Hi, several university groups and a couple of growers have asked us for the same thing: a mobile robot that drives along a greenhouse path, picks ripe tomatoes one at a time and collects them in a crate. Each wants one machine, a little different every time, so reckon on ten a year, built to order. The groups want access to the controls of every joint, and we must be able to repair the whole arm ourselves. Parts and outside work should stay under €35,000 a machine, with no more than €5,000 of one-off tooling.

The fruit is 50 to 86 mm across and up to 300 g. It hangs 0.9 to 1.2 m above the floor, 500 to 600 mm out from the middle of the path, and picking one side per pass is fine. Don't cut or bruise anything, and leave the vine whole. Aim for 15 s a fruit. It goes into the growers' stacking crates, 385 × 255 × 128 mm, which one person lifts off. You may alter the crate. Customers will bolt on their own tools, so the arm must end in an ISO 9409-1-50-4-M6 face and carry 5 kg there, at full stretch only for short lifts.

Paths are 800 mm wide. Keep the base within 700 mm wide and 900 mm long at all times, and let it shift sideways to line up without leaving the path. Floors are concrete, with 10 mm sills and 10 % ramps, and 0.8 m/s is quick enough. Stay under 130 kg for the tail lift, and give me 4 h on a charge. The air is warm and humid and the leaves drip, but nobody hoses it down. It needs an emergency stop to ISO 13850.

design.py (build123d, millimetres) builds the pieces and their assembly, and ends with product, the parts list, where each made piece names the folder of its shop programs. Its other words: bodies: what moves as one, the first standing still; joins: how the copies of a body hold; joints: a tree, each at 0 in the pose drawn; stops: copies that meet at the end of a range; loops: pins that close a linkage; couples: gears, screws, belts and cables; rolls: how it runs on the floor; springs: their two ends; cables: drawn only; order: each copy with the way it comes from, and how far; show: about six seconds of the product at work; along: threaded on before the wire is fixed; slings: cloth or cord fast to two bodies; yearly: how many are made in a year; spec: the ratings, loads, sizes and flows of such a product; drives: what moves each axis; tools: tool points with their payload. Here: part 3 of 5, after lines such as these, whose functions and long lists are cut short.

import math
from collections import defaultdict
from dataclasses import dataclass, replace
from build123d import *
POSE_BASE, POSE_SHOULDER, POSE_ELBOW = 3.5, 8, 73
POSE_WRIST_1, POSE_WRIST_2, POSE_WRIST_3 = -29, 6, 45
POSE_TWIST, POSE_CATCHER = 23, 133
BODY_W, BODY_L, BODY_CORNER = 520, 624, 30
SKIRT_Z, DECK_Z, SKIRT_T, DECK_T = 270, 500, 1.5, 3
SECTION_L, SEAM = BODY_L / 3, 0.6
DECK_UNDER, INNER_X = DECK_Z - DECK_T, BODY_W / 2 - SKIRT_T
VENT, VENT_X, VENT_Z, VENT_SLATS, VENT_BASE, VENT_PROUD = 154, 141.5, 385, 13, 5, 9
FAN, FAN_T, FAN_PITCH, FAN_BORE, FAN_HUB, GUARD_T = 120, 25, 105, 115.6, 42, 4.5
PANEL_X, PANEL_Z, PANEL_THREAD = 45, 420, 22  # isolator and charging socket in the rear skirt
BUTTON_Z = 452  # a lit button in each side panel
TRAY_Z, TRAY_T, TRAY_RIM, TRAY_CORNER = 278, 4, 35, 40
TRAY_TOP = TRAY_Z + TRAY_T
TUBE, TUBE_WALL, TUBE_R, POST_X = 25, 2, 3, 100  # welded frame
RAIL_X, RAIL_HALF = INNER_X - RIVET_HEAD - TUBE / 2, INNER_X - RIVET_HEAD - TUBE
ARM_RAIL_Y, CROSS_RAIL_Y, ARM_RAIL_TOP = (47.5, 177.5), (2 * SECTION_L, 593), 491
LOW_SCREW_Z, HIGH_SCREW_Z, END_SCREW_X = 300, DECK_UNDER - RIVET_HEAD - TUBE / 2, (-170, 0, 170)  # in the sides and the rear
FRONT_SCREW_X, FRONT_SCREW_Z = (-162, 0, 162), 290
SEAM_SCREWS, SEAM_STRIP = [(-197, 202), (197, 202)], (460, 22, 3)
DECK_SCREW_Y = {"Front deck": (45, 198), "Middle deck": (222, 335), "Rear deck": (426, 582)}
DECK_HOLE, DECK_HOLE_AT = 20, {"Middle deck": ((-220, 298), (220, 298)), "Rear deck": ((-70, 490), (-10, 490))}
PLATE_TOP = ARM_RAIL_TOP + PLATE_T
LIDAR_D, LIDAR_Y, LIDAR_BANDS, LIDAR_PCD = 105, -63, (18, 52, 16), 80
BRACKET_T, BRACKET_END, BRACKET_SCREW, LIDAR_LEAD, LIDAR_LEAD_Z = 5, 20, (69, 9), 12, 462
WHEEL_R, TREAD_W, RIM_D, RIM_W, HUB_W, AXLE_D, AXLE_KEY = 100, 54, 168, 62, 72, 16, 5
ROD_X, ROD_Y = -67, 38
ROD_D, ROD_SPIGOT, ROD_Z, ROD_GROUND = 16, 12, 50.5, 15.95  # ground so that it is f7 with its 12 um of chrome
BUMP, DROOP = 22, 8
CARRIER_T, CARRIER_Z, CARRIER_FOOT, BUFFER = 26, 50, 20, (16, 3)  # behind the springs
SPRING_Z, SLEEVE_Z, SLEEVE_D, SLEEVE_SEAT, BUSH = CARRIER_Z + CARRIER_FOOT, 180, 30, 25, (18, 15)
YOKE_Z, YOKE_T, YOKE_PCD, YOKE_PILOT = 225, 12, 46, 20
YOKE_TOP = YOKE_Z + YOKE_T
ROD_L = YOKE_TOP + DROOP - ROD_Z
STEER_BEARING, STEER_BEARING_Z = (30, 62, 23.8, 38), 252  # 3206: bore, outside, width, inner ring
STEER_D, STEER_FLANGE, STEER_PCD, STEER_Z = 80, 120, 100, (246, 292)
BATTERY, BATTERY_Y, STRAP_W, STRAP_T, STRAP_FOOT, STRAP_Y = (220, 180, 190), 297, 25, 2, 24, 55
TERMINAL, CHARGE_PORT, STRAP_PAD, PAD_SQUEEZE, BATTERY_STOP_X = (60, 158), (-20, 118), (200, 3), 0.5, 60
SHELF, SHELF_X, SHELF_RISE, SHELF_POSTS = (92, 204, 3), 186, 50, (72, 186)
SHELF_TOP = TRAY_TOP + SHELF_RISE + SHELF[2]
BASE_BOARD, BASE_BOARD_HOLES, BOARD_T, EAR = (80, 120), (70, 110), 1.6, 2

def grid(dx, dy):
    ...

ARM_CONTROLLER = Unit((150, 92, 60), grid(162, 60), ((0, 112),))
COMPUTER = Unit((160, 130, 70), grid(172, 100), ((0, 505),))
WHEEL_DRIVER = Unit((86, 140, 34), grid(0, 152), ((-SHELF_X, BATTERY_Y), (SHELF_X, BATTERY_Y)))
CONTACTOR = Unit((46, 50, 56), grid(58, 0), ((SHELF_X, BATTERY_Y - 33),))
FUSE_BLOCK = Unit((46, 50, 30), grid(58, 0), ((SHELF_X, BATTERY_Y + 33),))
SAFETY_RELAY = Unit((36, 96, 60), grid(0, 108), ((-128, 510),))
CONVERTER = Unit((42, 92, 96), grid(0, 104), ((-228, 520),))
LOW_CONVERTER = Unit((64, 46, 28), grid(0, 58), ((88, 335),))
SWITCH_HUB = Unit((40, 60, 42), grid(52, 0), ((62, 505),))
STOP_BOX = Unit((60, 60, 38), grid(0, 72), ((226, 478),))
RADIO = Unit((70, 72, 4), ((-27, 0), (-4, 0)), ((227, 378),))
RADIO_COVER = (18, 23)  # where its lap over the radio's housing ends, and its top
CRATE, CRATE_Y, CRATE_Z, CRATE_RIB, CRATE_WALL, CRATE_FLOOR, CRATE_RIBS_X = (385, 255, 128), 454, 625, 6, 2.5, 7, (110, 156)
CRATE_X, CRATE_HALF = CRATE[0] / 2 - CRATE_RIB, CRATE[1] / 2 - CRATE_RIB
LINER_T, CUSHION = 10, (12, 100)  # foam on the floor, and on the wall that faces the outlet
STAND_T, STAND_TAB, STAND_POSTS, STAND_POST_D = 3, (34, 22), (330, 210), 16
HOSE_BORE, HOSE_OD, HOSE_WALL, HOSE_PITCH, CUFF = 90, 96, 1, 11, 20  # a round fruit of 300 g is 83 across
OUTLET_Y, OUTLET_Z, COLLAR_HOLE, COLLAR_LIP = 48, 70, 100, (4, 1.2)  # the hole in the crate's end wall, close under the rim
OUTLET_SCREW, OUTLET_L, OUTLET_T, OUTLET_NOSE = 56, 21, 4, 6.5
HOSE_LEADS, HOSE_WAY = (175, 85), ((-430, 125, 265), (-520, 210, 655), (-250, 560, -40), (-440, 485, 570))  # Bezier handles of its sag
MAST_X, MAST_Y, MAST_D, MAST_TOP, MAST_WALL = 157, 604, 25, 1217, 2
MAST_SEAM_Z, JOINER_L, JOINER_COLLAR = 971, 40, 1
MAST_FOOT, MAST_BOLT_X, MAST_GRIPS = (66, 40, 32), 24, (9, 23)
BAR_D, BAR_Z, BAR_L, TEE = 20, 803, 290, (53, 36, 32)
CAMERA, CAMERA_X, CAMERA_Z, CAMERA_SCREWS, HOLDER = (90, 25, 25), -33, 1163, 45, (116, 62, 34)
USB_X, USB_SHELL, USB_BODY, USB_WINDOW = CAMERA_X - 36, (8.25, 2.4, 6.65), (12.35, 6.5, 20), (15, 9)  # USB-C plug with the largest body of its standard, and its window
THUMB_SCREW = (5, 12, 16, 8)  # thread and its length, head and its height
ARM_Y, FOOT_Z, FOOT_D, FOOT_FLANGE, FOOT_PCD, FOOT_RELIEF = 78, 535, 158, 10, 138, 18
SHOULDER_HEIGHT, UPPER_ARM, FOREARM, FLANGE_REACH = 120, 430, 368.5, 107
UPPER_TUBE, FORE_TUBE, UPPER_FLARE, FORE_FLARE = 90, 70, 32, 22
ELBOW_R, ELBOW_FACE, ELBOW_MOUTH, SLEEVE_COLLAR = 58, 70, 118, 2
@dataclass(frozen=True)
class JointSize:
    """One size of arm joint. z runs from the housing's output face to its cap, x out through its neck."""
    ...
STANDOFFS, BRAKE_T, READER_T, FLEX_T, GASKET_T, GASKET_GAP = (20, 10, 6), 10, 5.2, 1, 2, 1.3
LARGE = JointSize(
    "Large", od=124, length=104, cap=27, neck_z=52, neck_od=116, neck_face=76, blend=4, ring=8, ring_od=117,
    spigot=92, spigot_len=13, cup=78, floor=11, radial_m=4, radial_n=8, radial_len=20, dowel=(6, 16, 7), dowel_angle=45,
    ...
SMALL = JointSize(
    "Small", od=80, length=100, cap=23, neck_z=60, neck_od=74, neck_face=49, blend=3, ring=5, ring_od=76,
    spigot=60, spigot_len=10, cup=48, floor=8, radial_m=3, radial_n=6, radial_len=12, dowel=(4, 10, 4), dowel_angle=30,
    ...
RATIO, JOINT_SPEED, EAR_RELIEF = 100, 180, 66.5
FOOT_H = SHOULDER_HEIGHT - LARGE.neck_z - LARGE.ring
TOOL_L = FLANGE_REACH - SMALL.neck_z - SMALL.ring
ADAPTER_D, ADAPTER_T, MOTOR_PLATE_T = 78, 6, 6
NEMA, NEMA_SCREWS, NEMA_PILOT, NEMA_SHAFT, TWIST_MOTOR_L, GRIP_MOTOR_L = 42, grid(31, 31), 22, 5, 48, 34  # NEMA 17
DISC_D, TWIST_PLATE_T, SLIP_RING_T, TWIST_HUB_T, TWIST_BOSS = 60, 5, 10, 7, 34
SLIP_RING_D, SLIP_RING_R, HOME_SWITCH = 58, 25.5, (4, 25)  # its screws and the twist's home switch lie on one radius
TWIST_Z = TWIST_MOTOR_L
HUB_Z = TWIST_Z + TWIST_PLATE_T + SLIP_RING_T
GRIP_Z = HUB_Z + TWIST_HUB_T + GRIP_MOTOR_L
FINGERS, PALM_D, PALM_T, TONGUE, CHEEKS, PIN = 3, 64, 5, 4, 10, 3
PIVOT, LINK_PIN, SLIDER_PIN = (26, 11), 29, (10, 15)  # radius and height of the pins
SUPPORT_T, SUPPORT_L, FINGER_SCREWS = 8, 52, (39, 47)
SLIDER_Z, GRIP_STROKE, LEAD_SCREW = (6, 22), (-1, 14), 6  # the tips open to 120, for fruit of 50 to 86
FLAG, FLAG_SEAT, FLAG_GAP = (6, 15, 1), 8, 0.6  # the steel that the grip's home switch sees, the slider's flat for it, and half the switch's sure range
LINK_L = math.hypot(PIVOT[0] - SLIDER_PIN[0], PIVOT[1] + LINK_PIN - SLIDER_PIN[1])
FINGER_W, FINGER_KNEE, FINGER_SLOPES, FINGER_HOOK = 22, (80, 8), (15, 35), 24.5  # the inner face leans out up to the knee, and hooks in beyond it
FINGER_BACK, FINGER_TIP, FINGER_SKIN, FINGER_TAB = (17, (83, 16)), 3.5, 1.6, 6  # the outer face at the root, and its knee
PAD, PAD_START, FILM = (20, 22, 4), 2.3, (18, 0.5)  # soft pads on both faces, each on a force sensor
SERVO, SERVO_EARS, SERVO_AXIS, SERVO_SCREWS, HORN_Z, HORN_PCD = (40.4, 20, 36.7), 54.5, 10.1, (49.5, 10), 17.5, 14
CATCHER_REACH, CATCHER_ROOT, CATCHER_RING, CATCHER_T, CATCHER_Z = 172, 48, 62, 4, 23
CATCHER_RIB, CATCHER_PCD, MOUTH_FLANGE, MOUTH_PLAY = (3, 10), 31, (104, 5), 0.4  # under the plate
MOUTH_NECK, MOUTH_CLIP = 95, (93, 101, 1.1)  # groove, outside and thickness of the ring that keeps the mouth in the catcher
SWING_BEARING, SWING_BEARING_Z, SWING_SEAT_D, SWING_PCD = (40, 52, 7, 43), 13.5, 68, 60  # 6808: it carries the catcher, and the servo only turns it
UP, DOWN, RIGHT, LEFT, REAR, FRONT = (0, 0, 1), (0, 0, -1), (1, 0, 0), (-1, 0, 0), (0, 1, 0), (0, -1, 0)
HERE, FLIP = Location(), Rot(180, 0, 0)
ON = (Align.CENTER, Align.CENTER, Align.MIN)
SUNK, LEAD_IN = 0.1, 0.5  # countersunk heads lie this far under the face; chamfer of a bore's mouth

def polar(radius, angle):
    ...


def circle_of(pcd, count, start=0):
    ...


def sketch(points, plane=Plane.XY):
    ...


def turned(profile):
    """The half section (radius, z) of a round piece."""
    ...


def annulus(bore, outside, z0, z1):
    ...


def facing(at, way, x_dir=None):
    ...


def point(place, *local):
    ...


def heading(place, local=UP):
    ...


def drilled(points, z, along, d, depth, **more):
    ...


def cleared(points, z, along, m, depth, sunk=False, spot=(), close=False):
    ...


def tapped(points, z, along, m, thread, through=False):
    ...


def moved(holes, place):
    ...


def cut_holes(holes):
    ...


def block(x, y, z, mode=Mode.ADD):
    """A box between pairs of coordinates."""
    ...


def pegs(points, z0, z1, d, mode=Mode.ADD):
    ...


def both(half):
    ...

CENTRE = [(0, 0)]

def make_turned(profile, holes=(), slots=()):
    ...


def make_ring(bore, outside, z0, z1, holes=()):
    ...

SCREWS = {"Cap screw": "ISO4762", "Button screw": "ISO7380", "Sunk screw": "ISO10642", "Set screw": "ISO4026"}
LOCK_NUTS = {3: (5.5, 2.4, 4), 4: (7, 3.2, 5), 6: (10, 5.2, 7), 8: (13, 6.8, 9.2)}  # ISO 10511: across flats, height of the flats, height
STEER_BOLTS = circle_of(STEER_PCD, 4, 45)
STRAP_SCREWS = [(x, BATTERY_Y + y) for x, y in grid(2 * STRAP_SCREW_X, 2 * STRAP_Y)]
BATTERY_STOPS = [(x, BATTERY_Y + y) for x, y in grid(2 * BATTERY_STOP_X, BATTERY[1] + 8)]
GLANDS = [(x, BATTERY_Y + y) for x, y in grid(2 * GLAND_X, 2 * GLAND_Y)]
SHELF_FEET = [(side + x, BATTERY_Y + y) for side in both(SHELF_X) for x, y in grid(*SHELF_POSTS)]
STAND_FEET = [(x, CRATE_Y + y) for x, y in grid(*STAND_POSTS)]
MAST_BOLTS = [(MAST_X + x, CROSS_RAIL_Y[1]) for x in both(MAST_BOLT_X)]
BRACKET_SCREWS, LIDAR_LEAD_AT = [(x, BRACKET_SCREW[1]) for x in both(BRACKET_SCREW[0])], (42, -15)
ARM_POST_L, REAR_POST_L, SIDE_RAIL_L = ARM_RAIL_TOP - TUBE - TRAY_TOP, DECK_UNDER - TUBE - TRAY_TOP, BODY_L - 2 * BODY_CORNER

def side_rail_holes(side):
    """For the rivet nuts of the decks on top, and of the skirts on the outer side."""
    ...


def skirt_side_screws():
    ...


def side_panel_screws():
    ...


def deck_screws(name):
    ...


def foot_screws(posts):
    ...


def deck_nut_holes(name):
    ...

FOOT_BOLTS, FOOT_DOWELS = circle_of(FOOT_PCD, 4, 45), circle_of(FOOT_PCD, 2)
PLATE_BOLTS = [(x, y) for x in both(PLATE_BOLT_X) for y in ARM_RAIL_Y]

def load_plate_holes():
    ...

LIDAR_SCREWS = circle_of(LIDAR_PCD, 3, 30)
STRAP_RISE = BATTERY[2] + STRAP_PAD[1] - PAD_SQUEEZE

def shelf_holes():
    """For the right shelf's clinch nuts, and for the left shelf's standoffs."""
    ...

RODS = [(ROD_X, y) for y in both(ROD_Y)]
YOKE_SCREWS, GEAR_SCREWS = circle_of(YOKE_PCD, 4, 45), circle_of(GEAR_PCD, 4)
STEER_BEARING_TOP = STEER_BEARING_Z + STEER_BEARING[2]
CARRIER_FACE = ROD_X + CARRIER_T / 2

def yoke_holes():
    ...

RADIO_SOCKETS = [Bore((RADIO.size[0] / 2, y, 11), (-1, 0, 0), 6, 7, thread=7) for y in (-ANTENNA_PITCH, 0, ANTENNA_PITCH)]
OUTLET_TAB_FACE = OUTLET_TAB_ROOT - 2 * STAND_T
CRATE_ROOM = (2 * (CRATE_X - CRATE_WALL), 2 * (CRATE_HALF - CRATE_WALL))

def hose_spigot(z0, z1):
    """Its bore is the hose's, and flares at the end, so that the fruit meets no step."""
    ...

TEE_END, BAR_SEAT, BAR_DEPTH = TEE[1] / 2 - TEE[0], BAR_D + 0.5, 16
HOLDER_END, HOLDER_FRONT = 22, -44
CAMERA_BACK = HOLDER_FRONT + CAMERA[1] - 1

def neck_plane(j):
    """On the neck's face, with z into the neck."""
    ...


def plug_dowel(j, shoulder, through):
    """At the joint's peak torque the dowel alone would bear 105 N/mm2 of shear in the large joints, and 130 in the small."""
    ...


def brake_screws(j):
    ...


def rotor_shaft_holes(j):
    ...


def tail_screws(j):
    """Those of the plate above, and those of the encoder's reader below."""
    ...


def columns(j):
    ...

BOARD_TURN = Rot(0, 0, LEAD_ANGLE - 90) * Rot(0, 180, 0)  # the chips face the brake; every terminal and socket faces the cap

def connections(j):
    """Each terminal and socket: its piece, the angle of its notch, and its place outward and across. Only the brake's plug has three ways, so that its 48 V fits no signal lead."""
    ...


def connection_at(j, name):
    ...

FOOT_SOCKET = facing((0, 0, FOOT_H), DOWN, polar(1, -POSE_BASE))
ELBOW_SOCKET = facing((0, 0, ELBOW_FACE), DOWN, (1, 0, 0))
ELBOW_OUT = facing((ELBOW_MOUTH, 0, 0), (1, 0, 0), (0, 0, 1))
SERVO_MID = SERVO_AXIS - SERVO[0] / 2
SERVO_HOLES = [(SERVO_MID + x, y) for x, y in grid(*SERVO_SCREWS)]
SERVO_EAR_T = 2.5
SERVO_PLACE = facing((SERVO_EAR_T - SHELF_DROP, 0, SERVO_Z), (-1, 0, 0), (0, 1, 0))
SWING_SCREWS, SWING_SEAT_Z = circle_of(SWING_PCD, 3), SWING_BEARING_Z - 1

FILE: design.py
LEAD_SCREW_END = SLIDER_Z[1] + GRIP_STROKE[1] + LOCK_NUTS[LEAD_SCREW][2] + 1


def make_grip_screw():
    return make_turned([(0, -19.9), (LEAD_SCREW / 2, -19.9), (LEAD_SCREW / 2, LEAD_SCREW_END, -0.6), (0, LEAD_SCREW_END)])


TWIST_BEARING_Z = TWIST_PLATE_T + 0.5
BRUSH_SCREWS, TRACK_SCREWS = ([polar(SLIP_RING_R, first + 90 * k) for k in range(3)] for first in (0, 90))
TWIST_SWITCH = [polar(SLIP_RING_R, 270)]  # it sees the ends of the rotor's three screws, whose uneven spacing marks one angle
TRACKS_T = 3.4
TRACKS_Z = TWIST_PLATE_T + SLIP_RING_T - TRACKS_T


def twist_plate_profile():
    seat, top = SMALL.bearing[1] / 2, TWIST_BEARING_Z + SMALL.bearing[2] + 0.5
    return [(NEMA_PILOT / 2, 0, -0.3), (DISC_D / 2, 0, -0.4), (DISC_D / 2, TWIST_PLATE_T, -0.4), (TWIST_BOSS / 2, TWIST_PLATE_T), (TWIST_BOSS / 2, top, -0.4),
            (seat, top, -0.4), (seat, TWIST_BEARING_Z), (NEMA_PILOT / 2, TWIST_BEARING_Z)]


def twist_plate_holes():
    return (cleared(NEMA_SCREWS, TWIST_PLATE_T, DOWN, 3, TWIST_PLATE_T, sunk=True) + cleared(BRUSH_SCREWS, 0, UP, 2.5, TWIST_PLATE_T)
            + drilled(TWIST_SWITCH, 0, UP, HOME_SWITCH[0] + 0.1, TWIST_PLATE_T))


def make_twist_plate():
    return make_turned(twist_plate_profile(), twist_plate_holes())


def twist_hub_profile():
    """The plate's back lies on z = 0."""
    end = TWIST_Z + TWIST_BEARING_Z - HUB_Z
    journal, shoulder = SMALL.bearing[0] / 2 - 0.005, end + SMALL.bearing[2]
    return [(NEMA_SHAFT / 2, end), (journal, end, -0.3), (journal, shoulder), (journal + 1.2, shoulder), (journal + 1.2, 0), (DISC_D / 2, 0, -0.4),
            (DISC_D / 2, TWIST_HUB_T, -0.4), (NEMA_SHAFT / 2, TWIST_HUB_T)]


BRUSH_THREADS, TRACK_THREADS = drilled(BRUSH_SCREWS, TWIST_PLATE_T, UP, 2.5, 4.5), drilled(TRACK_SCREWS, TRACKS_Z, UP, 2.5, TRACKS_T)


def make_slip_ring(turning):
    """The half on the hub, or the half on the twist plate."""
    if turning:
        return make_ring(21, SLIP_RING_D, TRACKS_Z, TRACKS_Z + TRACKS_T, TRACK_THREADS)
    return make_ring(TWIST_BOSS + 0.1, SLIP_RING_D, TWIST_PLATE_T, TRACKS_Z - 0.2, BRUSH_THREADS + drilled(TWIST_SWITCH, TWIST_PLATE_T, UP, 4.5, SLIP_RING_T))


def make_home_switch():
    """Its sensing face lies on z = 0."""
    return make_turned([(0, -HOME_SWITCH[1]), (HOME_SWITCH[0] / 2, -HOME_SWITCH[1]), (HOME_SWITCH[0] / 2, 0, -0.2), (0, 0)])


def twist_hub_holes():
    way_in = drilled([(DISC_D / 2, 0)], TWIST_HUB_T / 2, (-1, 0, 0), 3.4, DISC_D / 2 - 10, through=False)
    fixings = cleared(NEMA_SCREWS, 0, UP, 3, TWIST_HUB_T, sunk=True, close=True) + cleared(TRACK_SCREWS, 0, UP, 2.5, TWIST_HUB_T)
    return fixings + way_in + tapped([(10, 0)], TWIST_HUB_T / 2, (-1, 0, 0), 3, 8.2, True)


def make_twist_hub():
    return make_turned(twist_hub_profile(), twist_hub_holes())


FINGER_TURNS = [Rot(0, 0, 360 * k / FINGERS) for k in range(FINGERS)]
FINGER_PIVOT = facing((PIVOT[0], 0, PIVOT[1]), RIGHT, REAR)
LUG = (PIVOT[0] - 3, PIVOT[0] + 4, PIVOT[1] + 4)  # inner and outer radius, top
PIN_RUNS, PIN_TIGHT = PIN + 0.03, PIN - 0.03
SWITCH_LUG, GRIP_SWITCH = ((-27, -19), both(4), (0, 13)), (-FLAG_SEAT - FLAG[2] - FLAG_GAP, 0, 9)  # the grip's home switch sees the flag's lower edge pass


def palm_holes():
    pins = [h for turn in FINGER_TURNS for h in moved(drilled([(PIVOT[0], TONGUE / 2)], PIVOT[1], (0, -1, 0), PIN_RUNS, TONGUE, reamed=True), turn)]
    outer, inner = SWITCH_LUG[0]
    switch = drilled([(outer, 0)], GRIP_SWITCH[2], RIGHT, HOME_SWITCH[0] + 0.1, inner - outer)
    return cleared(NEMA_SCREWS, PALM_T, DOWN, 3, PALM_T, sunk=True) + drilled(CENTRE, PALM_T, DOWN, LEAD_SCREW + 1, PALM_T), pins + switch


def make_finger_base():
    with BuildPart() as base:
        pegs(CENTRE, 0, PALM_T, PALM_D)
        with PolarLocations(sum(LUG[:2]) / 2, FINGERS):
            Box(LUG[1] - LUG[0], TONGUE, LUG[2], align=ON)
        block(*SWITCH_LUG)
        pegs(CENTRE, 0, 2.3, NEMA_PILOT, Mode.SUBTRACT)
        cut_holes(sum(palm_holes(), []))
    return base.part


def slider_plan():
    """Three forks round the nut, with a flat for the flag between the two that face the home switch."""
    end, half, slot, root = SLIDER_PIN[0] + 3.5, CHEEKS / 2, TONGUE / 2 + 0.1, SLIDER_PIN[0] - 5
    fork = [(end, -half), (end, -slot), (root, -slot, slot - 0.05), (root, slot, slot - 0.05), (end, slot), (end, half), (half / math.tan(math.pi / FINGERS), half, 3)]
    first, second, third = ([(*tuple(point(turn, *p[:2]))[:2], *p[2:]) for p in fork] for turn in FINGER_TURNS)
    flat = (FLAG_SEAT + second[-1][0]) * math.tan(math.pi / FINGERS) + second[-1][1]
    return first + second[:-1] + [(-FLAG_SEAT, y, 3) for y in both(-flat)] + third


def slider_holes():
    pins = [h for turn in FINGER_TURNS for h in moved(drilled([(SLIDER_PIN[0], CHEEKS / 2)], SLIDER_PIN[1], (0, -1, 0), PIN_TIGHT, CHEEKS, reamed=True), turn)]
    return tapped(CENTRE, SLIDER_Z[1], DOWN, LEAD_SCREW, SLIDER_Z[1] - SLIDER_Z[0], True) + pins


def make_slider():
    with BuildPart() as slider:
        extrude(sketch(slider_plan(), Plane.XY.offset(SLIDER_Z[0])), amount=SLIDER_Z[1] - SLIDER_Z[0], dir=UP)
        cut_holes(slider_holes())
    return slider.part


def make_home_flag():
    with BuildPart() as flag:
        with BuildSketch():
            RectangleRounded(*FLAG[:2], 0.5)
        extrude(amount=FLAG[2])
    return flag.part


def support_plan():
    """Seen from outside: a fork, across and along from the pivot."""
    half, slot, end = CHEEKS / 2, TONGUE / 2 + 0.1, LINK_PIN + 6
    return [(-half, -4), (-slot, -4), (-slot, end, slot - 0.05), (slot, end, slot - 0.05), (slot, -4), (half, -4), (half, SUPPORT_L), (-half, SUPPORT_L)]


def support_holes():
    pins = drilled([(CHEEKS / 2, y) for y in (0, LINK_PIN)], 0, (-1, 0, 0), PIN_TIGHT, CHEEKS, reamed=True)
    return tapped([(0, y) for y in FINGER_SCREWS], SUPPORT_T / 2, DOWN, 3, SUPPORT_T, True) + pins


def make_finger_support():
    with BuildPart() as support:
        extrude(sketch(support_plan()), amount=SUPPORT_T / 2, both=True)
        cut_holes(support_holes())
    return support.part


def link_holes():
    return drilled([(0, 0), (LINK_L, 0)], TONGUE, DOWN, PIN_RUNS, TONGUE, reamed=True)


def make_finger_link():
    with BuildPart() as link:
        with BuildSketch():
            with Locations((LINK_L / 2, 0)):
                SlotCenterToCenter(LINK_L, 7)
        extrude(amount=TONGUE)
        cut_holes(link_holes())
    return link.part


def along_face(front, along, out=0):
    """A point (y, z) that lies so far from the knee along the front or the rear inner face, and so far inside the finger."""
    angle = -FINGER_SLOPES[1] if front else FINGER_SLOPES[0]
    (y, z), (u, v) = polar(along if front else -along, angle), polar(out, angle + 90)
    return FINGER_KNEE[0] + y + u, FINGER_KNEE[1] + z + v


def on_face(front, out=0):
    """The place of a pad, with z toward the fruit."""
    at, inward = (Vector(0, *along_face(front, PAD_START + PAD[1] / 2, -depth)) for depth in (out, out + 1))
    return facing(at, inward - at, RIGHT)


def make_finger():
    """A ribbed claw whose two faces hold the fruit before and behind its equator; y runs along it and z points outward."""
    root, tab, (back, knee) = SUPPORT_L + 0.2, SUPPORT_T / 2, FINGER_BACK
    inner = lambda y: FINGER_KNEE[1] - (FINGER_KNEE[0] - y) * math.tan(math.radians(FINGER_SLOPES[0]))
    outer = lambda y: back + (knee[1] - back) * (y - root) / (knee[0] - root)
    tip = [(*along_face(True, FINGER_HOOK, out), 1) for out in (0, FINGER_TIP)]
    with BuildPart() as finger:
        extrude(sketch([(root, inner(root)), FINGER_KNEE, *tip, (*knee, 16), (root, back)], Plane.YZ), amount=FINGER_W / 2, both=True)
        cells = [[(a, inner(a) + FINGER_SKIN), (b, inner(b) + FINGER_SKIN), (b, outer(b) - FINGER_SKIN), (a, outer(a) - FINGER_SKIN)]
                 for a, b in ((root + 3 + 8 * k, root + 9.4 + 8 * k) for k in range(3))]
        cells += [[along_face(True, *p) for p in ((2, FINGER_SKIN), (11, FINGER_SKIN), (11, 4.2), (2, 5.6))]]
        for cell in cells:
            extrude(sketch(cell, Plane.YZ), amount=FINGER_W, both=True, mode=Mode.SUBTRACT)
        block(both(CHEEKS / 2 + 2), (FINGER_SCREWS[0] - 4.5, root + 1), (tab, tab + FINGER_TAB))
        cut_holes(cleared([(0, y) for y in FINGER_SCREWS], tab, UP, 3, FINGER_TAB))
    return finger.part


def make_finger_pad():
    with BuildPart() as pad:
        with BuildSketch():
            RectangleRounded(*PAD[:2], 3)
        extrude(amount=PAD[2])
    return pad.part


def make_force_sensor():
    with BuildPart() as film:
        Box(FILM[0], FILM[0], FILM[1], align=ON)
    return film.part


def make_servo_case():
    length, width, height = SERVO
    with BuildPart() as case:
        block((SERVO_MID - length / 2, SERVO_MID + length / 2), both(width / 2), (-14, 10))
        block((SERVO_MID - SERVO_EARS / 2, SERVO_MID + SERVO_EARS / 2), both(width / 2), (0, SERVO_EAR_T))
        pegs(CENTRE, 10, 11.6, 13)
        pegs(CENTRE, 6, 12, 6, Mode.SUBTRACT)
        pegs(SERVO_HOLES, 0, SERVO_EAR_T, 3.4, Mode.SUBTRACT)
    return case.part


def make_servo_cover():
    length, width, height = SERVO
    with BuildPart() as cover:
        block((SERVO_MID - length / 2, SERVO_MID + length / 2), both(width / 2), (10 - height, -14))
        fillet(cover.edges().filter_by(Axis.Z), 1.5)
    return cover.part


HORN_SCREWS = circle_of(HORN_PCD, 4, 45)


def make_servo_horn():
    return make_turned([(0, 6.1), (2.95, 6.1), (2.95, 12.5), (10, 12.5), (10, HORN_Z), (0, HORN_Z)], drilled(HORN_SCREWS, HORN_Z, DOWN, 3, 5))


CATCHER_SCREWS, SWING_TOP = circle_of(CATCHER_PCD, 4), SWING_BEARING_Z + SWING_BEARING[2]


def swing_seat_profile():
    seat, r, top = SWING_BEARING[1] / 2, SWING_SEAT_D / 2, CATCHER_Z - 1
    return [(seat, SWING_SEAT_Z, -0.4), (r, SWING_SEAT_Z, -0.4), (r, top, -0.4), (seat - 1.5, top), (seat - 1.5, SWING_TOP), (seat, SWING_TOP)]


def swing_seat_holes():
    return tapped(SWING_SCREWS, SWING_SEAT_Z, UP, 3, CATCHER_Z - 1 - SWING_SEAT_Z, True)


def make_swing_seat():
    return make_turned(swing_seat_profile(), swing_seat_holes())


def swing_hub_profile():
    """It sits over the servo's horn, inside the bearing."""
    horn, flange, journal = 10.1, SWING_BEARING[3] / 2, SWING_BEARING[0] / 2 + 0.005
    return [(horn, SWING_SEAT_Z, -0.4), (flange, SWING_SEAT_Z), (flange, SWING_BEARING_Z), (journal, SWING_BEARING_Z), (journal, SWING_TOP, -0.4), (4, SWING_TOP),
            (4, HORN_Z), (horn, HORN_Z)]


def swing_hub_holes():
    return cleared(HORN_SCREWS, SWING_TOP, DOWN, 3, SWING_TOP - HORN_Z) + tapped(CATCHER_SCREWS, SWING_TOP, DOWN, 3, SWING_TOP - SWING_SEAT_Z, True)


def make_swing_hub():
    return make_turned(swing_hub_profile(), swing_hub_holes())


CATCHER_DEPTH = CATCHER_T + CATCHER_RIB[1]
MOUTH_SEAT, MOUTH_GROOVE = MOUTH_FLANGE[1] + 0.2, CATCHER_DEPTH + MOUTH_PLAY
MOUTH_CUFF = MOUTH_GROOVE + 3

def make_catcher():
    """A ribbed plate that carries the hose's mouth at +x; ribs and collar hang toward +z."""
    boss, collar, width = SWING_BEARING[3] / 2, MOUTH_FLANGE[0] / 2 + 3, CATCHER_RIB[0]
    edge = lambda x: CATCHER_ROOT + (CATCHER_RING - CATCHER_ROOT) * x / CATCHER_REACH
    rib = [(0, boss), (108, collar - 4), (CATCHER_REACH, collar - 4)]
    with BuildPart() as catcher:
        with BuildSketch():
            Circle(CATCHER_ROOT)
            with Locations((CATCHER_REACH, 0)):
                Circle(CATCHER_RING)
            Polygon((-4, CATCHER_ROOT - 0.2), (-4, 0.2 - CATCHER_ROOT), (CATCHER_REACH - 5, 0.25 - CATCHER_RING), (CATCHER_REACH - 5, CATCHER_RING - 0.25), align=None)
            add(sketch([(72, -16, 14), (108, -43, 2), (108, 43, 2), (72, 16, 14)]), mode=Mode.SUBTRACT)
            with Locations((CATCHER_REACH, 0)):
                with PolarLocations(CATCHER_RING - 4, 10):
                    Circle(1.25, mode=Mode.SUBTRACT)
            with Locations(*[(x, y) for x in range(102, 147, 11) for y in both(edge(x) - 3.2)]):
                Circle(1.25, mode=Mode.SUBTRACT)
        extrude(amount=CATCHER_T)
        pegs(CENTRE, SWING_TOP - CATCHER_Z, 0, 2 * boss)
        revolve(annulus(2 * boss - 4, 2 * boss + 2, CATCHER_T, CATCHER_DEPTH), Axis.Z)
        for side in both(1):
            plan = [(x, side * y) for x, y in rib] + [(x, side * (y - width)) for x, y in rib[::-1]]
            extrude(sketch(plan, Plane.XY.offset(CATCHER_T)), amount=CATCHER_RIB[1], dir=UP)
        mouth = [(CATCHER_REACH, 0)]
        pegs(mouth, 0, CATCHER_DEPTH, 2 * collar)
        cut_holes(drilled(mouth, 0, UP, MOUTH_NECK + 2 * MOUTH_PLAY, CATCHER_DEPTH, spot=(MOUTH_FLANGE[0] + 2 * MOUTH_PLAY, MOUTH_SEAT)))
        cut_holes(cleared(CATCHER_SCREWS, CATCHER_T, DOWN, 3, CATCHER_DEPTH) + drilled(CENTRE, CATCHER_T, DOWN, HORN_PCD + 7, CATCHER_DEPTH))
    return catcher.part


def make_mouth_ring():
    """It turns freely in the catcher, so that the swing doesn't wring the hose; its flange is bevelled to lead the fruit in."""
    r, neck, flange, top = HOSE_BORE / 2, MOUTH_NECK / 2, MOUTH_FLANGE[0] / 2, MOUTH_SEAT - MOUTH_FLANGE[1]
    with BuildPart() as ring:
        revolve(turned([(flange - 1.5, top), (flange, top), (flange, MOUTH_SEAT), (neck, MOUTH_SEAT), (neck, MOUTH_CUFF), (r, MOUTH_CUFF), (r, MOUTH_SEAT)]), Axis.Z)
        revolve(annulus(MOUTH_CLIP[0], MOUTH_NECK, MOUTH_GROOVE, MOUTH_GROOVE + MOUTH_CLIP[2] + 0.2), Axis.Z, mode=Mode.SUBTRACT)
        revolve(hose_spigot(MOUTH_CUFF, MOUTH_CUFF + CUFF), Axis.Z)
    return ring.part


def make_arm_strap(tube, bulge):
    """A hook-and-loop strap round a tube and the two tool cables that lie along it at +x."""
    r = tube / 2
    with BuildPart() as strap:
        with BuildSketch():
            for more, mode in ((1.5, Mode.ADD), (0, Mode.SUBTRACT)):
                Circle(r + more, mode=mode)
                if bulge:
                    Polygon(polar(r + more - 0.1, -33), (r + bulge + more, -7 - more / 2), (r + bulge + more, 7 + more / 2), polar(r + more - 0.1, 33), align=None, mode=mode)
        extrude(amount=9, both=True)
    return strap.part


def make_hose(start, end):
    """Corrugated between two plain cuffs; each end is a place whose z points into the hose."""
    ends = [(place * Pos(0, 0, CUFF + 2)).position for place in (start, end)]
    ways = [heading(start), -heading(end)]
    path = Edge.make_bezier(ends[0], ends[0] + ways[0] * HOSE_LEADS[0], *HOSE_WAY, ends[1] - ways[1] * HOSE_LEADS[1], ends[1])
    count = 2 * round(path.length / HOSE_PITCH)
    stations = [(start.position, ways[0], 1), *((path @ (k / count), path % (k / count), 1 - k % 2) for k in range(count + 1)), (end.position, ways[1], 1)]
    skins, rib = [], (HOSE_OD - HOSE_BORE) / 2 - HOSE_WALL
    for radius in (HOSE_BORE / 2 + HOSE_WALL, HOSE_BORE / 2):
        across, rings = heading(start, (1, 0, 0)), []
        for at, way, crest in stations:
            across = (across - way * across.dot(way)).normalized()
            rings.append(Wire.make_circle(radius + rib * crest, Plane(origin=at, x_dir=across, z_dir=way)))
        skins.append((rings, Solid.make_loft(rings, ruled=True).faces().filter_by(GeomType.PLANE, reverse=True)))
    (outer, outside), (inner, inside) = skins
    with BuildPart() as hose:
        add(Solid(Shell([*outside, *inside, Face(outer[0], [inner[0]]), Face(outer[-1], [inner[-1]])])), clean=False)
    return hose.part


# ================================================================ where the copies stand, and the order in which they go together
PLACES, BODIES, FASTENERS = defaultdict(list), defaultdict(list), {}
JOINS, JOINTS, STOPS, COUPLES, LOOPS, SPRINGS, DRIVES, GROUPS, ROLLING = [], [], [], [], [], [], [], [], []


def xyz(vector):
    return [round(value, 6) + 0 for value in vector]


def stood(points, z):
    return [Pos(x, y, z) for x, y in points]


def heads(points, z, along):
    """Faces on which screw heads bear."""
    return drilled(points, z, along, 0, 0)


def join(how, copies, *others):
    JOINS.extend([a, b, how] for a in copies for b in sum(others, []))


def screw(kind, m, length):
    piece = f"{kind} M{m}x{length}"
    FASTENERS[piece] = {"bought": f"{SCREWS[kind]} M{m}x{length}", "finish": "stainless steel" if kind != "Cap screw" else "blackened steel"}
    return piece


@dataclass
class Bench:
    """A group of pieces that is built up step by step. Places and ways are given in its frame."""
    name: str
    body: str
    frame: Location
    steps: list

    def on(self, place=HERE, body=None):
        return Bench(self.name, body or self.body, self.frame * place, self.steps)

    def add(self, piece, *places):
        first = len(PLACES[piece]) + 1
        PLACES[piece] += [self.frame * place for place in places or [HERE]]
        copies = [f"{piece}-{n}" for n in range(first, len(PLACES[piece]) + 1)]
        BODIES[self.body] += copies
        return copies

    def step(self, copies, way=None, travel=0, **more):
        self.steps.append({"put": copies, **({"from": xyz(heading(self.frame, way)), "travel": travel} if way else {}), **more})
        return copies

    def start(self, piece, *places):
        return self.step(self.add(piece, *places))

    def put(self, piece, way, travel, *places):
        return self.step(self.add(piece, *places), way, travel)

    def take(self, other, way, travel):
        GROUPS.append({"group": other.name, "steps": other.steps})
        self.step(["@" + other.name], way, travel)

    def drive_in(self, piece, holes, travel):
        """Parts whose z stands out of the holes; those that come from one side go in together."""
        sides, copies = defaultdict(list), []
        for h in holes:
            out = -Vector(h.along)
            sides[tuple(xyz(out))].append(facing(Vector(h.at) - out * (h.spot[1] if h.spot else SUNK * bool(h.sink)), out))
        for way, places in sides.items():
            copies += self.put(piece, way, travel, *places)
        return copies

    def screws(self, kind, m, length, holes, travel=0):
        """Those that end in tapped metal go in with medium thread lock."""
        return self.drive_in(screw(kind, m, length), holes, travel or length + 10)

    def nuts(self, m, holes, travel=20):
        return self.drive_in(f"Lock nut M{m}", holes, travel)

    def joint(self, name, kind, moves, axis=UP, **more):
        JOINTS.append({"name": name, "type": kind, "on": self.body, "moves": moves, "at": xyz(self.frame.position), "axis": xyz(heading(self.frame, axis)), **more})


def bench(name, body="frame", frame=HERE):
    return Bench(name, body, frame, [])


def drive(joint, by, rated, peak, speed, brake=False):
    DRIVES.append({"joint": joint, "by": by, "rated": rated, "peak": peak, "speed": speed, "brake": brake})


robot = bench("robot")


# ---------------------------------------------------------------- base
def build_frame():
    tray = robot.start("Tray", Pos(0, 0, TRAY_Z))
    rails, sides = [], []
    for y, post, rail, length in ([(y, "Front post", "Arm rail", ARM_POST_L) for y in ARM_RAIL_Y] +
                                  [(y, "Rear post", rail, REAR_POST_L) for y, rail in zip(CROSS_RAIL_Y, ("Cross rail", "Mast rail"))]):
        posts = robot.put(post, UP, 40, *stood([(x, y) for x in both(POST_X)], TRAY_TOP + length / 2))
        rails += robot.put(rail, UP, 40, facing((0, y, TRAY_TOP + length + TUBE / 2), RIGHT, REAR))
        join("weld", posts, tray, rails[-1:])
    for name, side in (("Left rail", -1), ("Right rail", 1)):
        place = facing((side * RAIL_X, BODY_L / 2, HIGH_SCREW_Z), REAR, LEFT)
        sides.append((robot.put(name, (side, 0, 0), 40, place), moved(side_rail_holes(side), place)))
        join("weld", sides[-1][0], rails)
    for rail, holes in sides:
        join("crimp", robot.drive_in("Rivet nut M4", holes, 20), rail)
    robot.put("Cable gland", DOWN, 20, *[Pos(x, y, TRAY_Z) * FLIP for x, y in GLANDS])


def wheel_frame(x, y):
    return Pos(x, y, 0) * Rot(0, 0, 0 if x > 0 else 180)


def corner_name(x, y):
    return ("front " if y < BODY_L / 2 else "rear ") + ("left" if x < 0 else "right")


def build_corner(x, y):
    corner, frame = corner_name(x, y), wheel_frame(x, y)
    fork, leg, wheel = (f"{corner} {part}" for part in ("fork", "leg", "wheel"))
    fixed = robot.on(frame)
    unit = bench(f"{corner} steering unit", "frame", frame)
    turning = unit.on(body=fork)
    unit.start("Steering housing")
    unit.step(unit.add("Steering bearing outer ring", Pos(0, 0, STEER_BEARING_Z)) + turning.add("Steering bearing inner ring", Pos(0, 0, STEER_BEARING_Z)), DOWN, 40)
    unit.put("Bore circlip", DOWN, 20, Pos(0, 0, STEER_BEARING_Z - 2))
    turning.put("Kingpin", DOWN, 50)
    turning.put("Shaft circlip", UP, 30, Pos(0, 0, STEER_BEARING_TOP))
    motor = unit.step(unit.add("Steering motor", Pos(0, 0, STEER_Z[1])) + turning.add("Steering motor shaft", Pos(0, 0, STEER_Z[1])), UP, 50)
    unit.screws("Cap screw", 5, 16, heads(GEAR_SCREWS, STEER_Z[1] + 8, DOWN))
    fixed.take(unit, DOWN, 200)
    fixed.screws("Cap screw", 8, 25, heads(STEER_BOLTS, TRAY_Z - 10, UP))
    fixed.step(fixed.add("Lock nut M8", *stood(STEER_BOLTS, TRAY_TOP)), path=[[0, 0, 172], xyz(heading(frame, RIGHT) * 150)])  # in from the side, over the motor

    yoke = bench(f"{corner} yoke", fork, frame)
    sliding = yoke.on(body=leg)
    plate = yoke.start("Yoke", Pos(0, 0, YOKE_Z))
    for u, v in RODS:
        sleeve = yoke.put("Guide sleeve", DOWN, 30, Pos(u, v, 0))
        join("glue", sleeve, plate)
        join("press", sleeve, yoke.put("Guide bush", DOWN, 30, Pos(u, v, SLEEVE_Z)), yoke.put("Guide bush", UP, 30, Pos(u, v, YOKE_TOP - BUSH[1])))
    sliding.put("Guide rod", UP, ROD_L, *stood(RODS, ROD_Z))
    washers = sliding.put("Stop washer", UP, 10, *stood(RODS, ROD_Z + ROD_L))
    sliding.screws("Button screw", 8, 16, heads(RODS, ROD_Z + ROD_L + 2, DOWN))
    fixed.take(yoke, DOWN, 40)
    fixed.on(body=fork).screws("Cap screw", 6, 12, moved(yoke_holes()[:len(YOKE_SCREWS)], Pos(0, 0, YOKE_Z)))
    for spring, (u, v) in zip(fixed.on(body=leg).put("Spring", DOWN, 130, *stood(RODS, SPRING_Z)), RODS):
        SPRINGS.append({"copy": spring, "from": [leg, xyz(point(frame, u, v, SPRING_Z))], "to": [fork, xyz(point(frame, u, v, SLEEVE_Z))]})

    hub, axle, inner = bench(f"{corner} hub", leg, frame), facing((0, 0, WHEEL_R), RIGHT, REAR), CARRIER_FACE - CARRIER_T
    carrier = hub.start("Wheel carrier", facing((inner, 0, 0), RIGHT, REAR))
    buffer = hub.put("Buffer", UP, 10, facing((ROD_X, 0, YOKE_Z - BUMP - BUFFER[1]), DOWN))
    join("glue", buffer, carrier)
    stator, rotor, tyre = hub.step(hub.add("Hub motor stator", axle) + hub.on(body=wheel).add("Hub motor rotor", axle) + hub.on(body=wheel).add("Tyre", axle), RIGHT, 70)
    hub.put("Axle nut", LEFT, 40, facing((inner, 0, WHEEL_R), LEFT))
    fixed.take(hub, DOWN, 170)
    fixed.on(body=leg).put("Stop washer", DOWN, 10, *stood(RODS, CARRIER_Z - 2))
    fixed.on(body=leg).screws("Button screw", 8, 16, heads(RODS, CARRIER_Z - 2, UP))

    fixed.joint(f"{corner} steering", "hinge", fork, range=[-90, 90])
    fixed.on(Pos(ROD_X, 0, SLEEVE_Z), fork).joint(f"{corner} springing", "slide", leg, range=[-DROOP, BUMP])
    robot.on(Pos(x, y, WHEEL_R), leg).joint(wheel, "hinge", wheel, RIGHT)
    STOPS.extend([{"joint": f"{corner} springing", "at": -DROOP, "between": washers[1:] + sleeve}, {"joint": f"{corner} springing", "at": BUMP, "between": buffer + plate}])
    drive(f"{corner} steering", motor, 15, 30, 90)
    drive(wheel, [stator, rotor], 8, 20, 570, brake=True)
    ROLLING.append([wheel, tyre])


def mount(where, piece, unit, z, travel=200):
    """A bought box on M4 screws, which end in the tray or in clinch nuts."""
    copies = where.put(piece, UP, travel, *stood(unit.at, z))
    where.screws("Button screw", 4, 6 if z == TRAY_TOP else 8, heads(unit.places(), z + EAR, DOWN))
    return copies


def build_electrics():
    robot.screws("Cap screw", 4, 6, heads(BATTERY_STOPS, TRAY_TOP, DOWN))  # their heads hold the battery fore and aft
    robot.put("Battery", UP, 240, Pos(0, BATTERY_Y, TRAY_TOP))
    for end, y in zip(("front", "rear"), both(STRAP_Y)):
        strap = bench(f"{end} strap", "frame", Pos(0, BATTERY_Y + y, TRAY_TOP))
        join("glue", strap.start("Battery strap"), strap.put("Strap pad", DOWN, 200, Pos(0, 0, STRAP_RISE - STRAP_PAD[1])))
        robot.take(strap, UP, 240)
    robot.screws("Button screw", 4, 6, heads(STRAP_SCREWS, TRAY_TOP + STRAP_T, DOWN))
    for piece, unit in (("Arm controller", ARM_CONTROLLER), ("Computer", COMPUTER), ("Wheel driver", WHEEL_DRIVER), ("Safety relay", SAFETY_RELAY)):
        mount(robot, piece, unit, TRAY_TOP, 240)
    robot.put("Standoff M4x50", UP, 240, *stood(SHELF_FEET, TRAY_TOP))
    left, right = stood(WHEEL_DRIVER.at, TRAY_TOP + SHELF_RISE)
    robot.put("Shelf", UP, 180, left)
    shelf = bench("right shelf", "frame", right)
    join("press", shelf.start("Shelf"), shelf.drive_in("Clinch nut M4", shelf_holes()[0], 10))
    robot.take(shelf, UP, 180)
    robot.screws("Button screw", 4, 8, heads(SHELF_FEET, SHELF_TOP, DOWN))
    mount(robot, "Contactor", CONTACTOR, SHELF_TOP)
    mount(robot, "Fuse block", FUSE_BLOCK, SHELF_TOP)
    board = robot.on(left * Pos(0, 0, SHELF[2]))
    board.put("Standoff M3x10", UP, 180, *stood(grid(*BASE_BOARD_HOLES), 0))
    board.put("Base board", UP, 180, Pos(0, 0, STANDOFFS[1]))
    board.screws("Button screw", 3, 6, heads(grid(*BASE_BOARD_HOLES), STANDOFFS[1] + BOARD_T, DOWN))


def radio_frame(side):
    x, y = RADIO.at[0]
    return Pos(side * x, y, DECK_Z) * Rot(0, 0, 0 if side > 0 else 180)


def build_decks():
    plate = robot.on(Pos(0, 0, ARM_RAIL_TOP))
    load = plate.put("Load plate", UP, 30)
    join("press", robot.on(FOOT).put("Dowel 6x50", UP, 20, *stood(FOOT_DOWELS, FOOT_FLANGE - 2 - 50)), load)
    plate.screws("Sunk screw", 6, 45, [h for h in load_plate_holes() if h.sink])
    robot.put("Spacer", DOWN, 40, *stood(PLATE_BOLTS, ARM_RAIL_TOP - TUBE))
    robot.nuts(6, heads(PLATE_BOLTS, ARM_RAIL_TOP - TUBE, UP))
    front, middle, rear = bench("front deck"), bench("middle deck"), bench("rear deck")
    front.start("Front deck", Pos(0, 0, DECK_UNDER))
    front.put("Seam strip", DOWN, 10, Pos(0, SECTION_L, DECK_UNDER - SEAM_STRIP[2]))
    front.screws("Button screw", 4, 8, heads(SEAM_SCREWS, DECK_Z, DOWN))
    robot.take(front, UP, 30)
    for deck, piece, feet in ((middle, "Middle deck", STAND_FEET[::2]), (rear, "Rear deck", STAND_FEET[1::2])):
        sheet = deck.on(Pos(0, 0, DECK_UNDER))
        join("press", sheet.start(piece), sheet.drive_in("Clinch nut M4", deck_nut_holes(piece), 10))
        deck.put("Post foot", UP, 20, *stood(feet, DECK_Z))
        deck.screws("Button screw", 4, 12, heads(foot_screws(feet), DECK_Z + STAND_T, DOWN))
        deck.put("Stand post", UP, 20, *stood(feet, DECK_Z + STAND_T))
        deck.screws("Cap screw", 5, 16, heads(feet, DECK_UNDER, UP))
        deck.put("Deck grommet", UP, 15, *stood(DECK_HOLE_AT[piece], DECK_Z))
    mount(middle, "Logic converter", LOW_CONVERTER, DECK_Z, 20)
    for side in both(1):
        radio = middle.on(radio_frame(side))
        radio.step(radio.add("Radio board") + radio.add("Radio housing"), UP, 30)
        radio.put("Radio cover", UP, 30)
        radio.screws("Button screw", 4, 30, heads(RADIO.screws, RADIO_COVER[1], DOWN))
        radio.put("Antenna", RIGHT, 20, *[facing(h.at, RIGHT, REAR) for h in RADIO_SOCKETS])
    mount(rear, "Converter", CONVERTER, DECK_Z, 20)
    mount(rear, "Network switch", SWITCH_HUB, DECK_Z, 20)
    x, y = STOP_BOX.at[0]
    rear.step(rear.add("Stop box", Pos(x, y, DECK_Z)) + rear.add("Stop button", Pos(x, y, DECK_Z + STOP_BOX.size[2])), UP, 20)
    rear.screws("Button screw", 4, 8, heads(STOP_BOX.places(), DECK_Z + EAR, DOWN))
    robot.take(middle, UP, 30)
    robot.take(rear, UP, 30)
    robot.screws("Button screw", 4, 14, heads([p for name in DECK_SCREW_Y for p in deck_screws(name)], DECK_Z, DOWN))
    robot.put("Mast foot", UP, 20, Pos(MAST_X, MAST_Y, DECK_Z))
    robot.screws("Cap screw", 6, 70, heads(MAST_BOLTS, DECK_Z + MAST_FOOT[2], DOWN))
    robot.put("Spacer", DOWN, 40, *stood(MAST_BOLTS, DECK_UNDER - TUBE))
    robot.nuts(6, heads(MAST_BOLTS, DECK_UNDER - TUBE, UP))


def build_shell():
    front, turned_round = bench("front skirt"), Pos(0, BODY_L, 0) * Rot(0, 0, 180)
    front.start("Front skirt")
    front.put("Skirt grommet", FRONT, 15, facing((LIDAR_LEAD_AT[0], 0, LIDAR_LEAD_Z), FRONT))
    for side, x in zip(("left", "right"), both(VENT_X)):
        front.put("Vent", FRONT, 20, facing((x, 0, VENT_Z), FRONT, RIGHT))
        fan = front.on(facing((x, SKIRT_T, VENT_Z), REAR, RIGHT))
        drive(f"{side} fan", fan.step(fan.add("Fan frame") + fan.on(body=f"{side} fan").add("Fan rotor"), UP, 220), 0.01, 0.02, 13800)
        fan.put("Fan guard", UP, 200, Pos(0, 0, FAN_T))
        fan.screws("Button screw", 4, 35, heads(grid(FAN_PITCH, FAN_PITCH), FAN_T + GUARD_T, DOWN))
        fan.joint(f"{side} fan", "hinge", f"{side} fan")
    rear = bench("rear skirt", "frame", turned_round)
    rear.start("Rear skirt")
    for piece, x in zip(("Isolator", "Charging socket"), both(PANEL_X)):
        rear.put(piece, FRONT, 50, facing((x, 0, PANEL_Z), FRONT, RIGHT))
        rear.put("Panel nut", REAR, 220, facing((x, SKIRT_T, PANEL_Z), REAR))
    for skirt, side in ((front, "right"), (rear, "left")):
        end = robot.on(skirt.frame)
        end.take(skirt, FRONT, 230)
        panel = end.on(facing((INNER_X, BODY_L / 2, 0), RIGHT, REAR))
        cover = bench(f"{side} panel", "frame", panel.frame)
        cover.start("Side panel")
        cover.put("Lit button", UP, 40, Pos(0, BUTTON_Z, SKIRT_T))
        cover.put("Panel nut", DOWN, 40, Pos(0, BUTTON_Z, 0) * FLIP)
        panel.take(cover, UP, 50)
        for height, length in ((LOW_SCREW_Z, 6), (HIGH_SCREW_Z, 12)):
            end.screws("Button screw", 4, length, [h for s in both(1) for y, z in skirt_side_screws() if z == height for h in heads([(s * BODY_W / 2, y)], z, (-s, 0, 0))])
            panel.screws("Button screw", 4, length, heads([p for p in side_panel_screws() if p[1] == height], SKIRT_T, DOWN))
    robot.screws("Button screw", 4, 6, heads([(x, BODY_L) for x in END_SCREW_X], LOW_SCREW_Z, FRONT))
    robot.screws("Button screw", 4, 6, heads([(x, 0) for x in FRONT_SCREW_X], FRONT_SCREW_Z, REAR))
    robot.put("Lidar bracket", FRONT, 40, Pos(0, 0, ARM_RAIL_TOP - BRACKET_T))
    robot.screws("Button screw", 5, 18, heads(BRACKET_SCREWS, PLATE_TOP, DOWN))
    robot.put("Bracket grommet", UP, 20, Pos(*LIDAR_LEAD_AT, ARM_RAIL_TOP))
    lidar = robot.on(Pos(0, LIDAR_Y, ARM_RAIL_TOP))
    lidar.step(lidar.add("Lidar base") + lidar.add("Lidar window") + lidar.add("Lidar cap"), UP, 60)
    lidar.screws("Button screw", 4, 12, heads(LIDAR_SCREWS, -BRACKET_T, UP))


MAST = Pos(MAST_X, MAST_Y, 0)
OUTLET = facing((OUTLET_TAB_FACE - OUTLET_T, CRATE_Y + OUTLET_Y, CRATE_Z + OUTLET_Z), LEFT, REAR)


def build_mast():
    foot, r = robot.on(MAST), MAST_D / 2
    mast = foot.put("Mast", UP, 50, Pos(0, 0, DECK_Z))
    foot.screws("Set screw", 6, 6, [h for z in MAST_GRIPS for h in heads([(0, r + 6)], DECK_Z + z, FRONT)])
    foot.put("Mast tee", UP, MAST_SEAM_Z - BAR_Z + TEE[2], Pos(0, 0, BAR_Z - TEE[2] / 2))
    bar = foot.put("Cross bar", LEFT, 30, facing((TEE_END + BAR_DEPTH, 0, BAR_Z), LEFT))
    foot.screws("Set screw", 5, 6, heads([(0, r + 6), (TEE_END + BAR_DEPTH / 2, BAR_D / 2 + 6)], BAR_Z, FRONT))
    joiner = foot.put("Mast joiner", UP, JOINER_L + 10, Pos(0, 0, MAST_SEAM_Z))
    top = foot.put("Mast top", UP, JOINER_L + 10, Pos(0, 0, MAST_SEAM_Z + JOINER_COLLAR))
    join("glue", joiner, mast, top)
    holder = bench("camera", "frame", MAST * Pos(0, 0, CAMERA_Z))
    join("press", holder.start("Camera holder"), holder.put("Insert M5", RIGHT, 15, facing((HOLDER_END, 0, 0), RIGHT)))  # melted in
    back = facing((CAMERA_X, CAMERA_BACK, 0), FRONT, RIGHT)
    camera, _ = holder.step(holder.add("Camera", back) + holder.add("Camera glass", back), FRONT, 40)
    holder.screws("Cap screw", 3, 6, heads([(CAMERA_X + x, CAMERA_BACK + 3) for x in both(CAMERA_SCREWS / 2)], 0, FRONT))
    robot.take(holder, UP, 90)
    foot.drive_in("Thumb screw", heads([(r + THUMB_SCREW[1], 0)], CAMERA_Z, LEFT), 20)
    join("press", robot.on(holder.frame).put("Camera plug", REAR, 20, facing((USB_X, CAMERA_BACK, 0), FRONT, RIGHT)), [camera])
    join("press", foot.put("Mast plug", UP, 20, Pos(0, 0, MAST_TOP)), top)
    join("press", foot.put("Bar plug", LEFT, 20, facing((TEE_END + BAR_DEPTH - BAR_L, 0, BAR_Z), LEFT)), bar)


def build_crate():
    """The crate only stands between the tabs. The hose enters by its wall, so it takes one layer, 15 fruit; it is then lifted off by hand, and carried with its hole uphill."""
    holder = bench("crate stand")
    stand, outlet = holder.start("Crate stand", Pos(0, CRATE_Y, CRATE_Z - STAND_T)), holder.on(OUTLET)
    outlet.put("Hose outlet", UP, 20)
    outlet.screws("Button screw", 4, 14, heads(grid(2 * OUTLET_SCREW, 0), -OUTLET_T - STAND_T, UP))
    outlet.nuts(4, heads(grid(2 * OUTLET_SCREW, 0), 0, DOWN), OUTLET_L + 10)
    robot.take(holder, UP, 20)
    robot.screws("Button screw", 5, 12, heads(STAND_FEET, CRATE_Z, DOWN), 130)
    crate = bench("crate", "frame", Pos(0, CRATE_Y, CRATE_Z))
    box = crate.start("Crate")
    lining = bench("crate lining", "frame", crate.frame * Pos(0, 0, CRATE_FLOOR))
    liner = lining.start("Crate liner")
    join("glue", lining.put("Crate cushion", UP, 20, facing((CRATE_ROOM[0] / 2 - 0.5, 0, LINER_T + CUSHION[1] / 2), LEFT, REAR)), liner)
    crate.take(lining, UP, 140)
    join("rests", liner, box)
    crate.put("Crate collar", RIGHT, 40, facing((-CRATE_X, OUTLET_Y, OUTLET_Z), LEFT))
    robot.take(crate, UP, 240)
    join("rests", box, stand)


# ---------------------------------------------------------------- arm
def output_in(socket, j):
    """The place of an output flange that is plugged into a socket."""
    return socket * FLIP * Pos(0, 0, j.ring)


def housing_on(j):
    """From a wrist's output face to the face of the wrist whose neck takes it."""
    return facing((0, -j.neck_z, -j.reach), REAR, UP)


FOOT = Pos(0, ARM_Y, FOOT_Z)
J1 = FOOT * Pos(0, 0, FOOT_H + LARGE.ring) * Rot(0, 0, 90 - POSE_BASE)
J2 = J1 * facing((LARGE.reach, 0, LARGE.neck_z), RIGHT, UP) * Rot(0, 0, POSE_SHOULDER)
J3 = J2 * Pos(UPPER_ARM, 0, 0) * Rot(0, 0, 180)
ELBOW = J3 * Pos(0, 0, -ELBOW_FACE - LARGE.ring) * Rot(0, 0, POSE_ELBOW)
J4 = ELBOW * facing((FOREARM, 0, SMALL.neck_z), DOWN, LEFT)
J5 = J4 * Rot(0, 0, POSE_WRIST_1) * housing_on(SMALL)
J6 = J5 * Rot(0, 0, POSE_WRIST_2) * housing_on(SMALL)
TOOL = J6 * Rot(0, 0, POSE_WRIST_3) * facing((0, 0, -SMALL.ring), DOWN, RIGHT)
HEAD = TOOL * Pos(0, 0, TOOL_L + ADAPTER_T + MOTOR_PLATE_T)
GRIPPER = HEAD * Pos(0, 0, GRIP_Z) * Rot(0, 0, POSE_TWIST)
CATCHER = HEAD * SERVO_PLACE * Rot(0, 0, 270 - POSE_CATCHER)
UPPER_TUBE_AT = J2 * neck_plane(LARGE) * FLIP * Pos(0, 0, UPPER_FLARE)
FORE_TUBE_AT = ELBOW * ELBOW_OUT * Pos(0, 0, SLEEVE_COLLAR)
MOUTH = CATCHER * Pos(CATCHER_REACH, 0, CATCHER_Z)
HOSE_START = MOUTH * Pos(0, 0, MOUTH_CUFF)
HOSE_END = OUTLET * Pos(0, 0, OUTLET_L - CUFF)


@dataclass(frozen=True)
class ArmAxis:
    """An axis: the body that holds its housing, and the body that its output flange is plugged into."""
    name: str
    size: JointSize
    colour: str
    place: Location
    housed: str
    socket: Location
    plugged: str
    travel: tuple

    output = property(lambda a: output_in(a.socket, a.size))


AXES = [ArmAxis("base", LARGE, "Red", J1, "turret", FOOT * FOOT_SOCKET, "frame", (-360, 360)),
        ArmAxis("shoulder", LARGE, "Red", J2, "upper arm", J1 * neck_plane(LARGE), "turret", (-175 - POSE_SHOULDER, 175 - POSE_SHOULDER)),
        ArmAxis("elbow", LARGE, "Grey", J3, "upper arm", ELBOW * ELBOW_SOCKET, "forearm", (5 - POSE_ELBOW, 355 - POSE_ELBOW)),
        ArmAxis("wrist 1", SMALL, "Red", J4, "forearm", J5 * neck_plane(SMALL), "first wrist", (-175 - POSE_WRIST_1, 175 - POSE_WRIST_1)),
        ArmAxis("wrist 2", SMALL, "Grey", J5, "first wrist", J6 * neck_plane(SMALL), "second wrist", (-360, 360)),
        ArmAxis("wrist 3", SMALL, "Grey", J6, "second wrist", TOOL, "tool", (-360, 360))]


def press_dowel(plug, j, shoulder, piece):
    d, length, pressed = j.dowel
    places = stood([h.at[:2] for h in plug_dowel(j, shoulder, False)], shoulder + pressed - length)
    join("press", plug.put(f"Dowel {d}x{length}", DOWN, j.spigot_len + length, *places), piece)

def build_joint(a):
    """All but its cap, which stays off until the arm is plugged together and wired."""
    j, spins = a.size, f"{a.name} rotor"
    part = lambda name: f"{j.name} {name}"
    case = bench(f"{a.name} joint", a.housed, a.place)
    rotor, output = case.on(body=spins), Bench(case.name, a.plugged, a.output, case.steps)

    gear = bench(f"{a.name} gearing", spins, a.place)
    reducer = gear.step(case.add(part("reducer housing")) + output.add(part("reducer output")) + gear.add(part("reducer input")))
    shaft = gear.put(part("rotor shaft"), UP, 20)
    gear.screws("Cap screw", j.in_m, j.in_len, rotor_shaft_holes(j))
    magnets = gear.put(part("rotor"), UP, 60)
    join("glue", magnets, shaft)
    rings = gear.step(case.add(part("bearing outer ring"), Pos(0, 0, j.bearing_z)) + gear.add(part("bearing inner ring"), Pos(0, 0, j.bearing_z)), UP, 40)
    join("press", rings[1:], shaft)

    housing = case.start(f"{a.colour} {j.name.lower()} housing")
    stator = case.step(case.add(part("stator")) + case.add(part("winding"), Pos(0, 0, j.stack_z) * FLIP, Pos(0, 0, j.stack_z + j.stack)), DOWN, 100)[:1]
    join("glue", stator, housing)
    join("press", case.put(part("wave washer"), DOWN, 100, Pos(0, 0, j.bearing_z + j.bearing[2])), housing)
    case.take(gear, DOWN, 120)
    case.screws("Cap screw", j.bolt_m, j.bolt_len, heads(circle_of(j.flange_pcd, j.bolts), j.seat - j.flange_t, UP))
    join("press", case.put(part("lip seal"), DOWN, 20), housing)

    flange = bench(f"{a.name} flange", a.plugged, a.output)
    disc, tube = flange.start(part("output flange")), flange.put(part("centre tube"), UP, 20)
    join("glue", tube, disc)
    press_dowel(flange, j, -j.ring, disc)
    case.take(flange, DOWN, 140)
    output.screws("Cap screw", j.bolt_m, 4 * j.bolt_m, heads(circle_of(j.out_pcd, j.bolts, 180 / j.bolts), -j.floor, UP))

    case.step(case.add(part("brake body")) + rotor.add(part("brake disc")), UP, 50)
    join("press", case.step(rotor.add(part("motor encoder ring")) + case.add(part("motor encoder reader")), UP, 50)[:1], shaft)
    case.screws("Cap screw", j.in_m, 20, heads(brake_screws(j), j.web_end + BRAKE_T + READER_T, DOWN))
    case.put("Standoff M3x20", UP, 50, *stood(columns(j), j.web_end))

    servo = bench(f"{a.name} board", a.housed, a.place)
    board = servo.start(part("servo board"), Pos(0, 0, j.board_top) * BOARD_TURN)
    for name, (piece, *_) in connections(j).items():
        join("solder", servo.put(piece, UP, 15, connection_at(j, name)), board)
    case.take(servo, UP, 30)
    case.put("Standoff M3x10", UP, 30, *stood(columns(j), j.board_top))
    # Shim = depth from these standoffs' tops to the tube's shoulder, less the ring, the air gap, and the height of the tail from its plate to the reader's face.
    output.put(part("encoder shim"), UP, 30, Pos(0, 0, j.shim_z))
    join("press", output.put(part("joint encoder ring"), UP, 30), tube)

    tail, (upper, lower), race = bench(f"{a.name} tail", a.housed, a.place), tail_screws(j), Pos(0, 0, j.plate_z - j.tail[2])
    tail.start(part("tail seat"))
    tail.step(tail.add(part("tail bearing outer ring"), race) + output.add(part("tail bearing inner ring"), race), UP, 15)
    tail.put(part("flexible plate"), UP, 10, Pos(0, 0, j.plate_z))
    tail.screws("Cap screw", 2, 6, heads(upper, j.plate_z + FLEX_T, DOWN))
    tail.put(part("joint encoder reader"), DOWN, 10)
    tail.screws("Cap screw", 2, 6, heads(lower, j.tail_z - BOARD_T, UP))
    case.take(tail, UP, 25)
    case.put("Standoff M3x6", UP, 20, *stood(columns(j), j.plate_z + FLEX_T))

    carried = a.plugged in ("frame", "turret")  # the first two housings turn on their own outputs
    case.on(body=a.plugged if carried else a.housed).joint(a.name, "hinge", a.housed if carried else a.plugged, range=list(a.travel))
    case.joint(spins, "hinge", spins)
    COUPLES.append({"follows": spins, "drive": a.name, "ratio": RATIO if carried else -RATIO, "between": [reducer[2], reducer[1]], "unit": True})
    drive(a.name, stator + magnets, j.rated, j.peak, JOINT_SPEED, brake=True)  # the gearbox sets both torques; the brake holds more than the peak
    return case
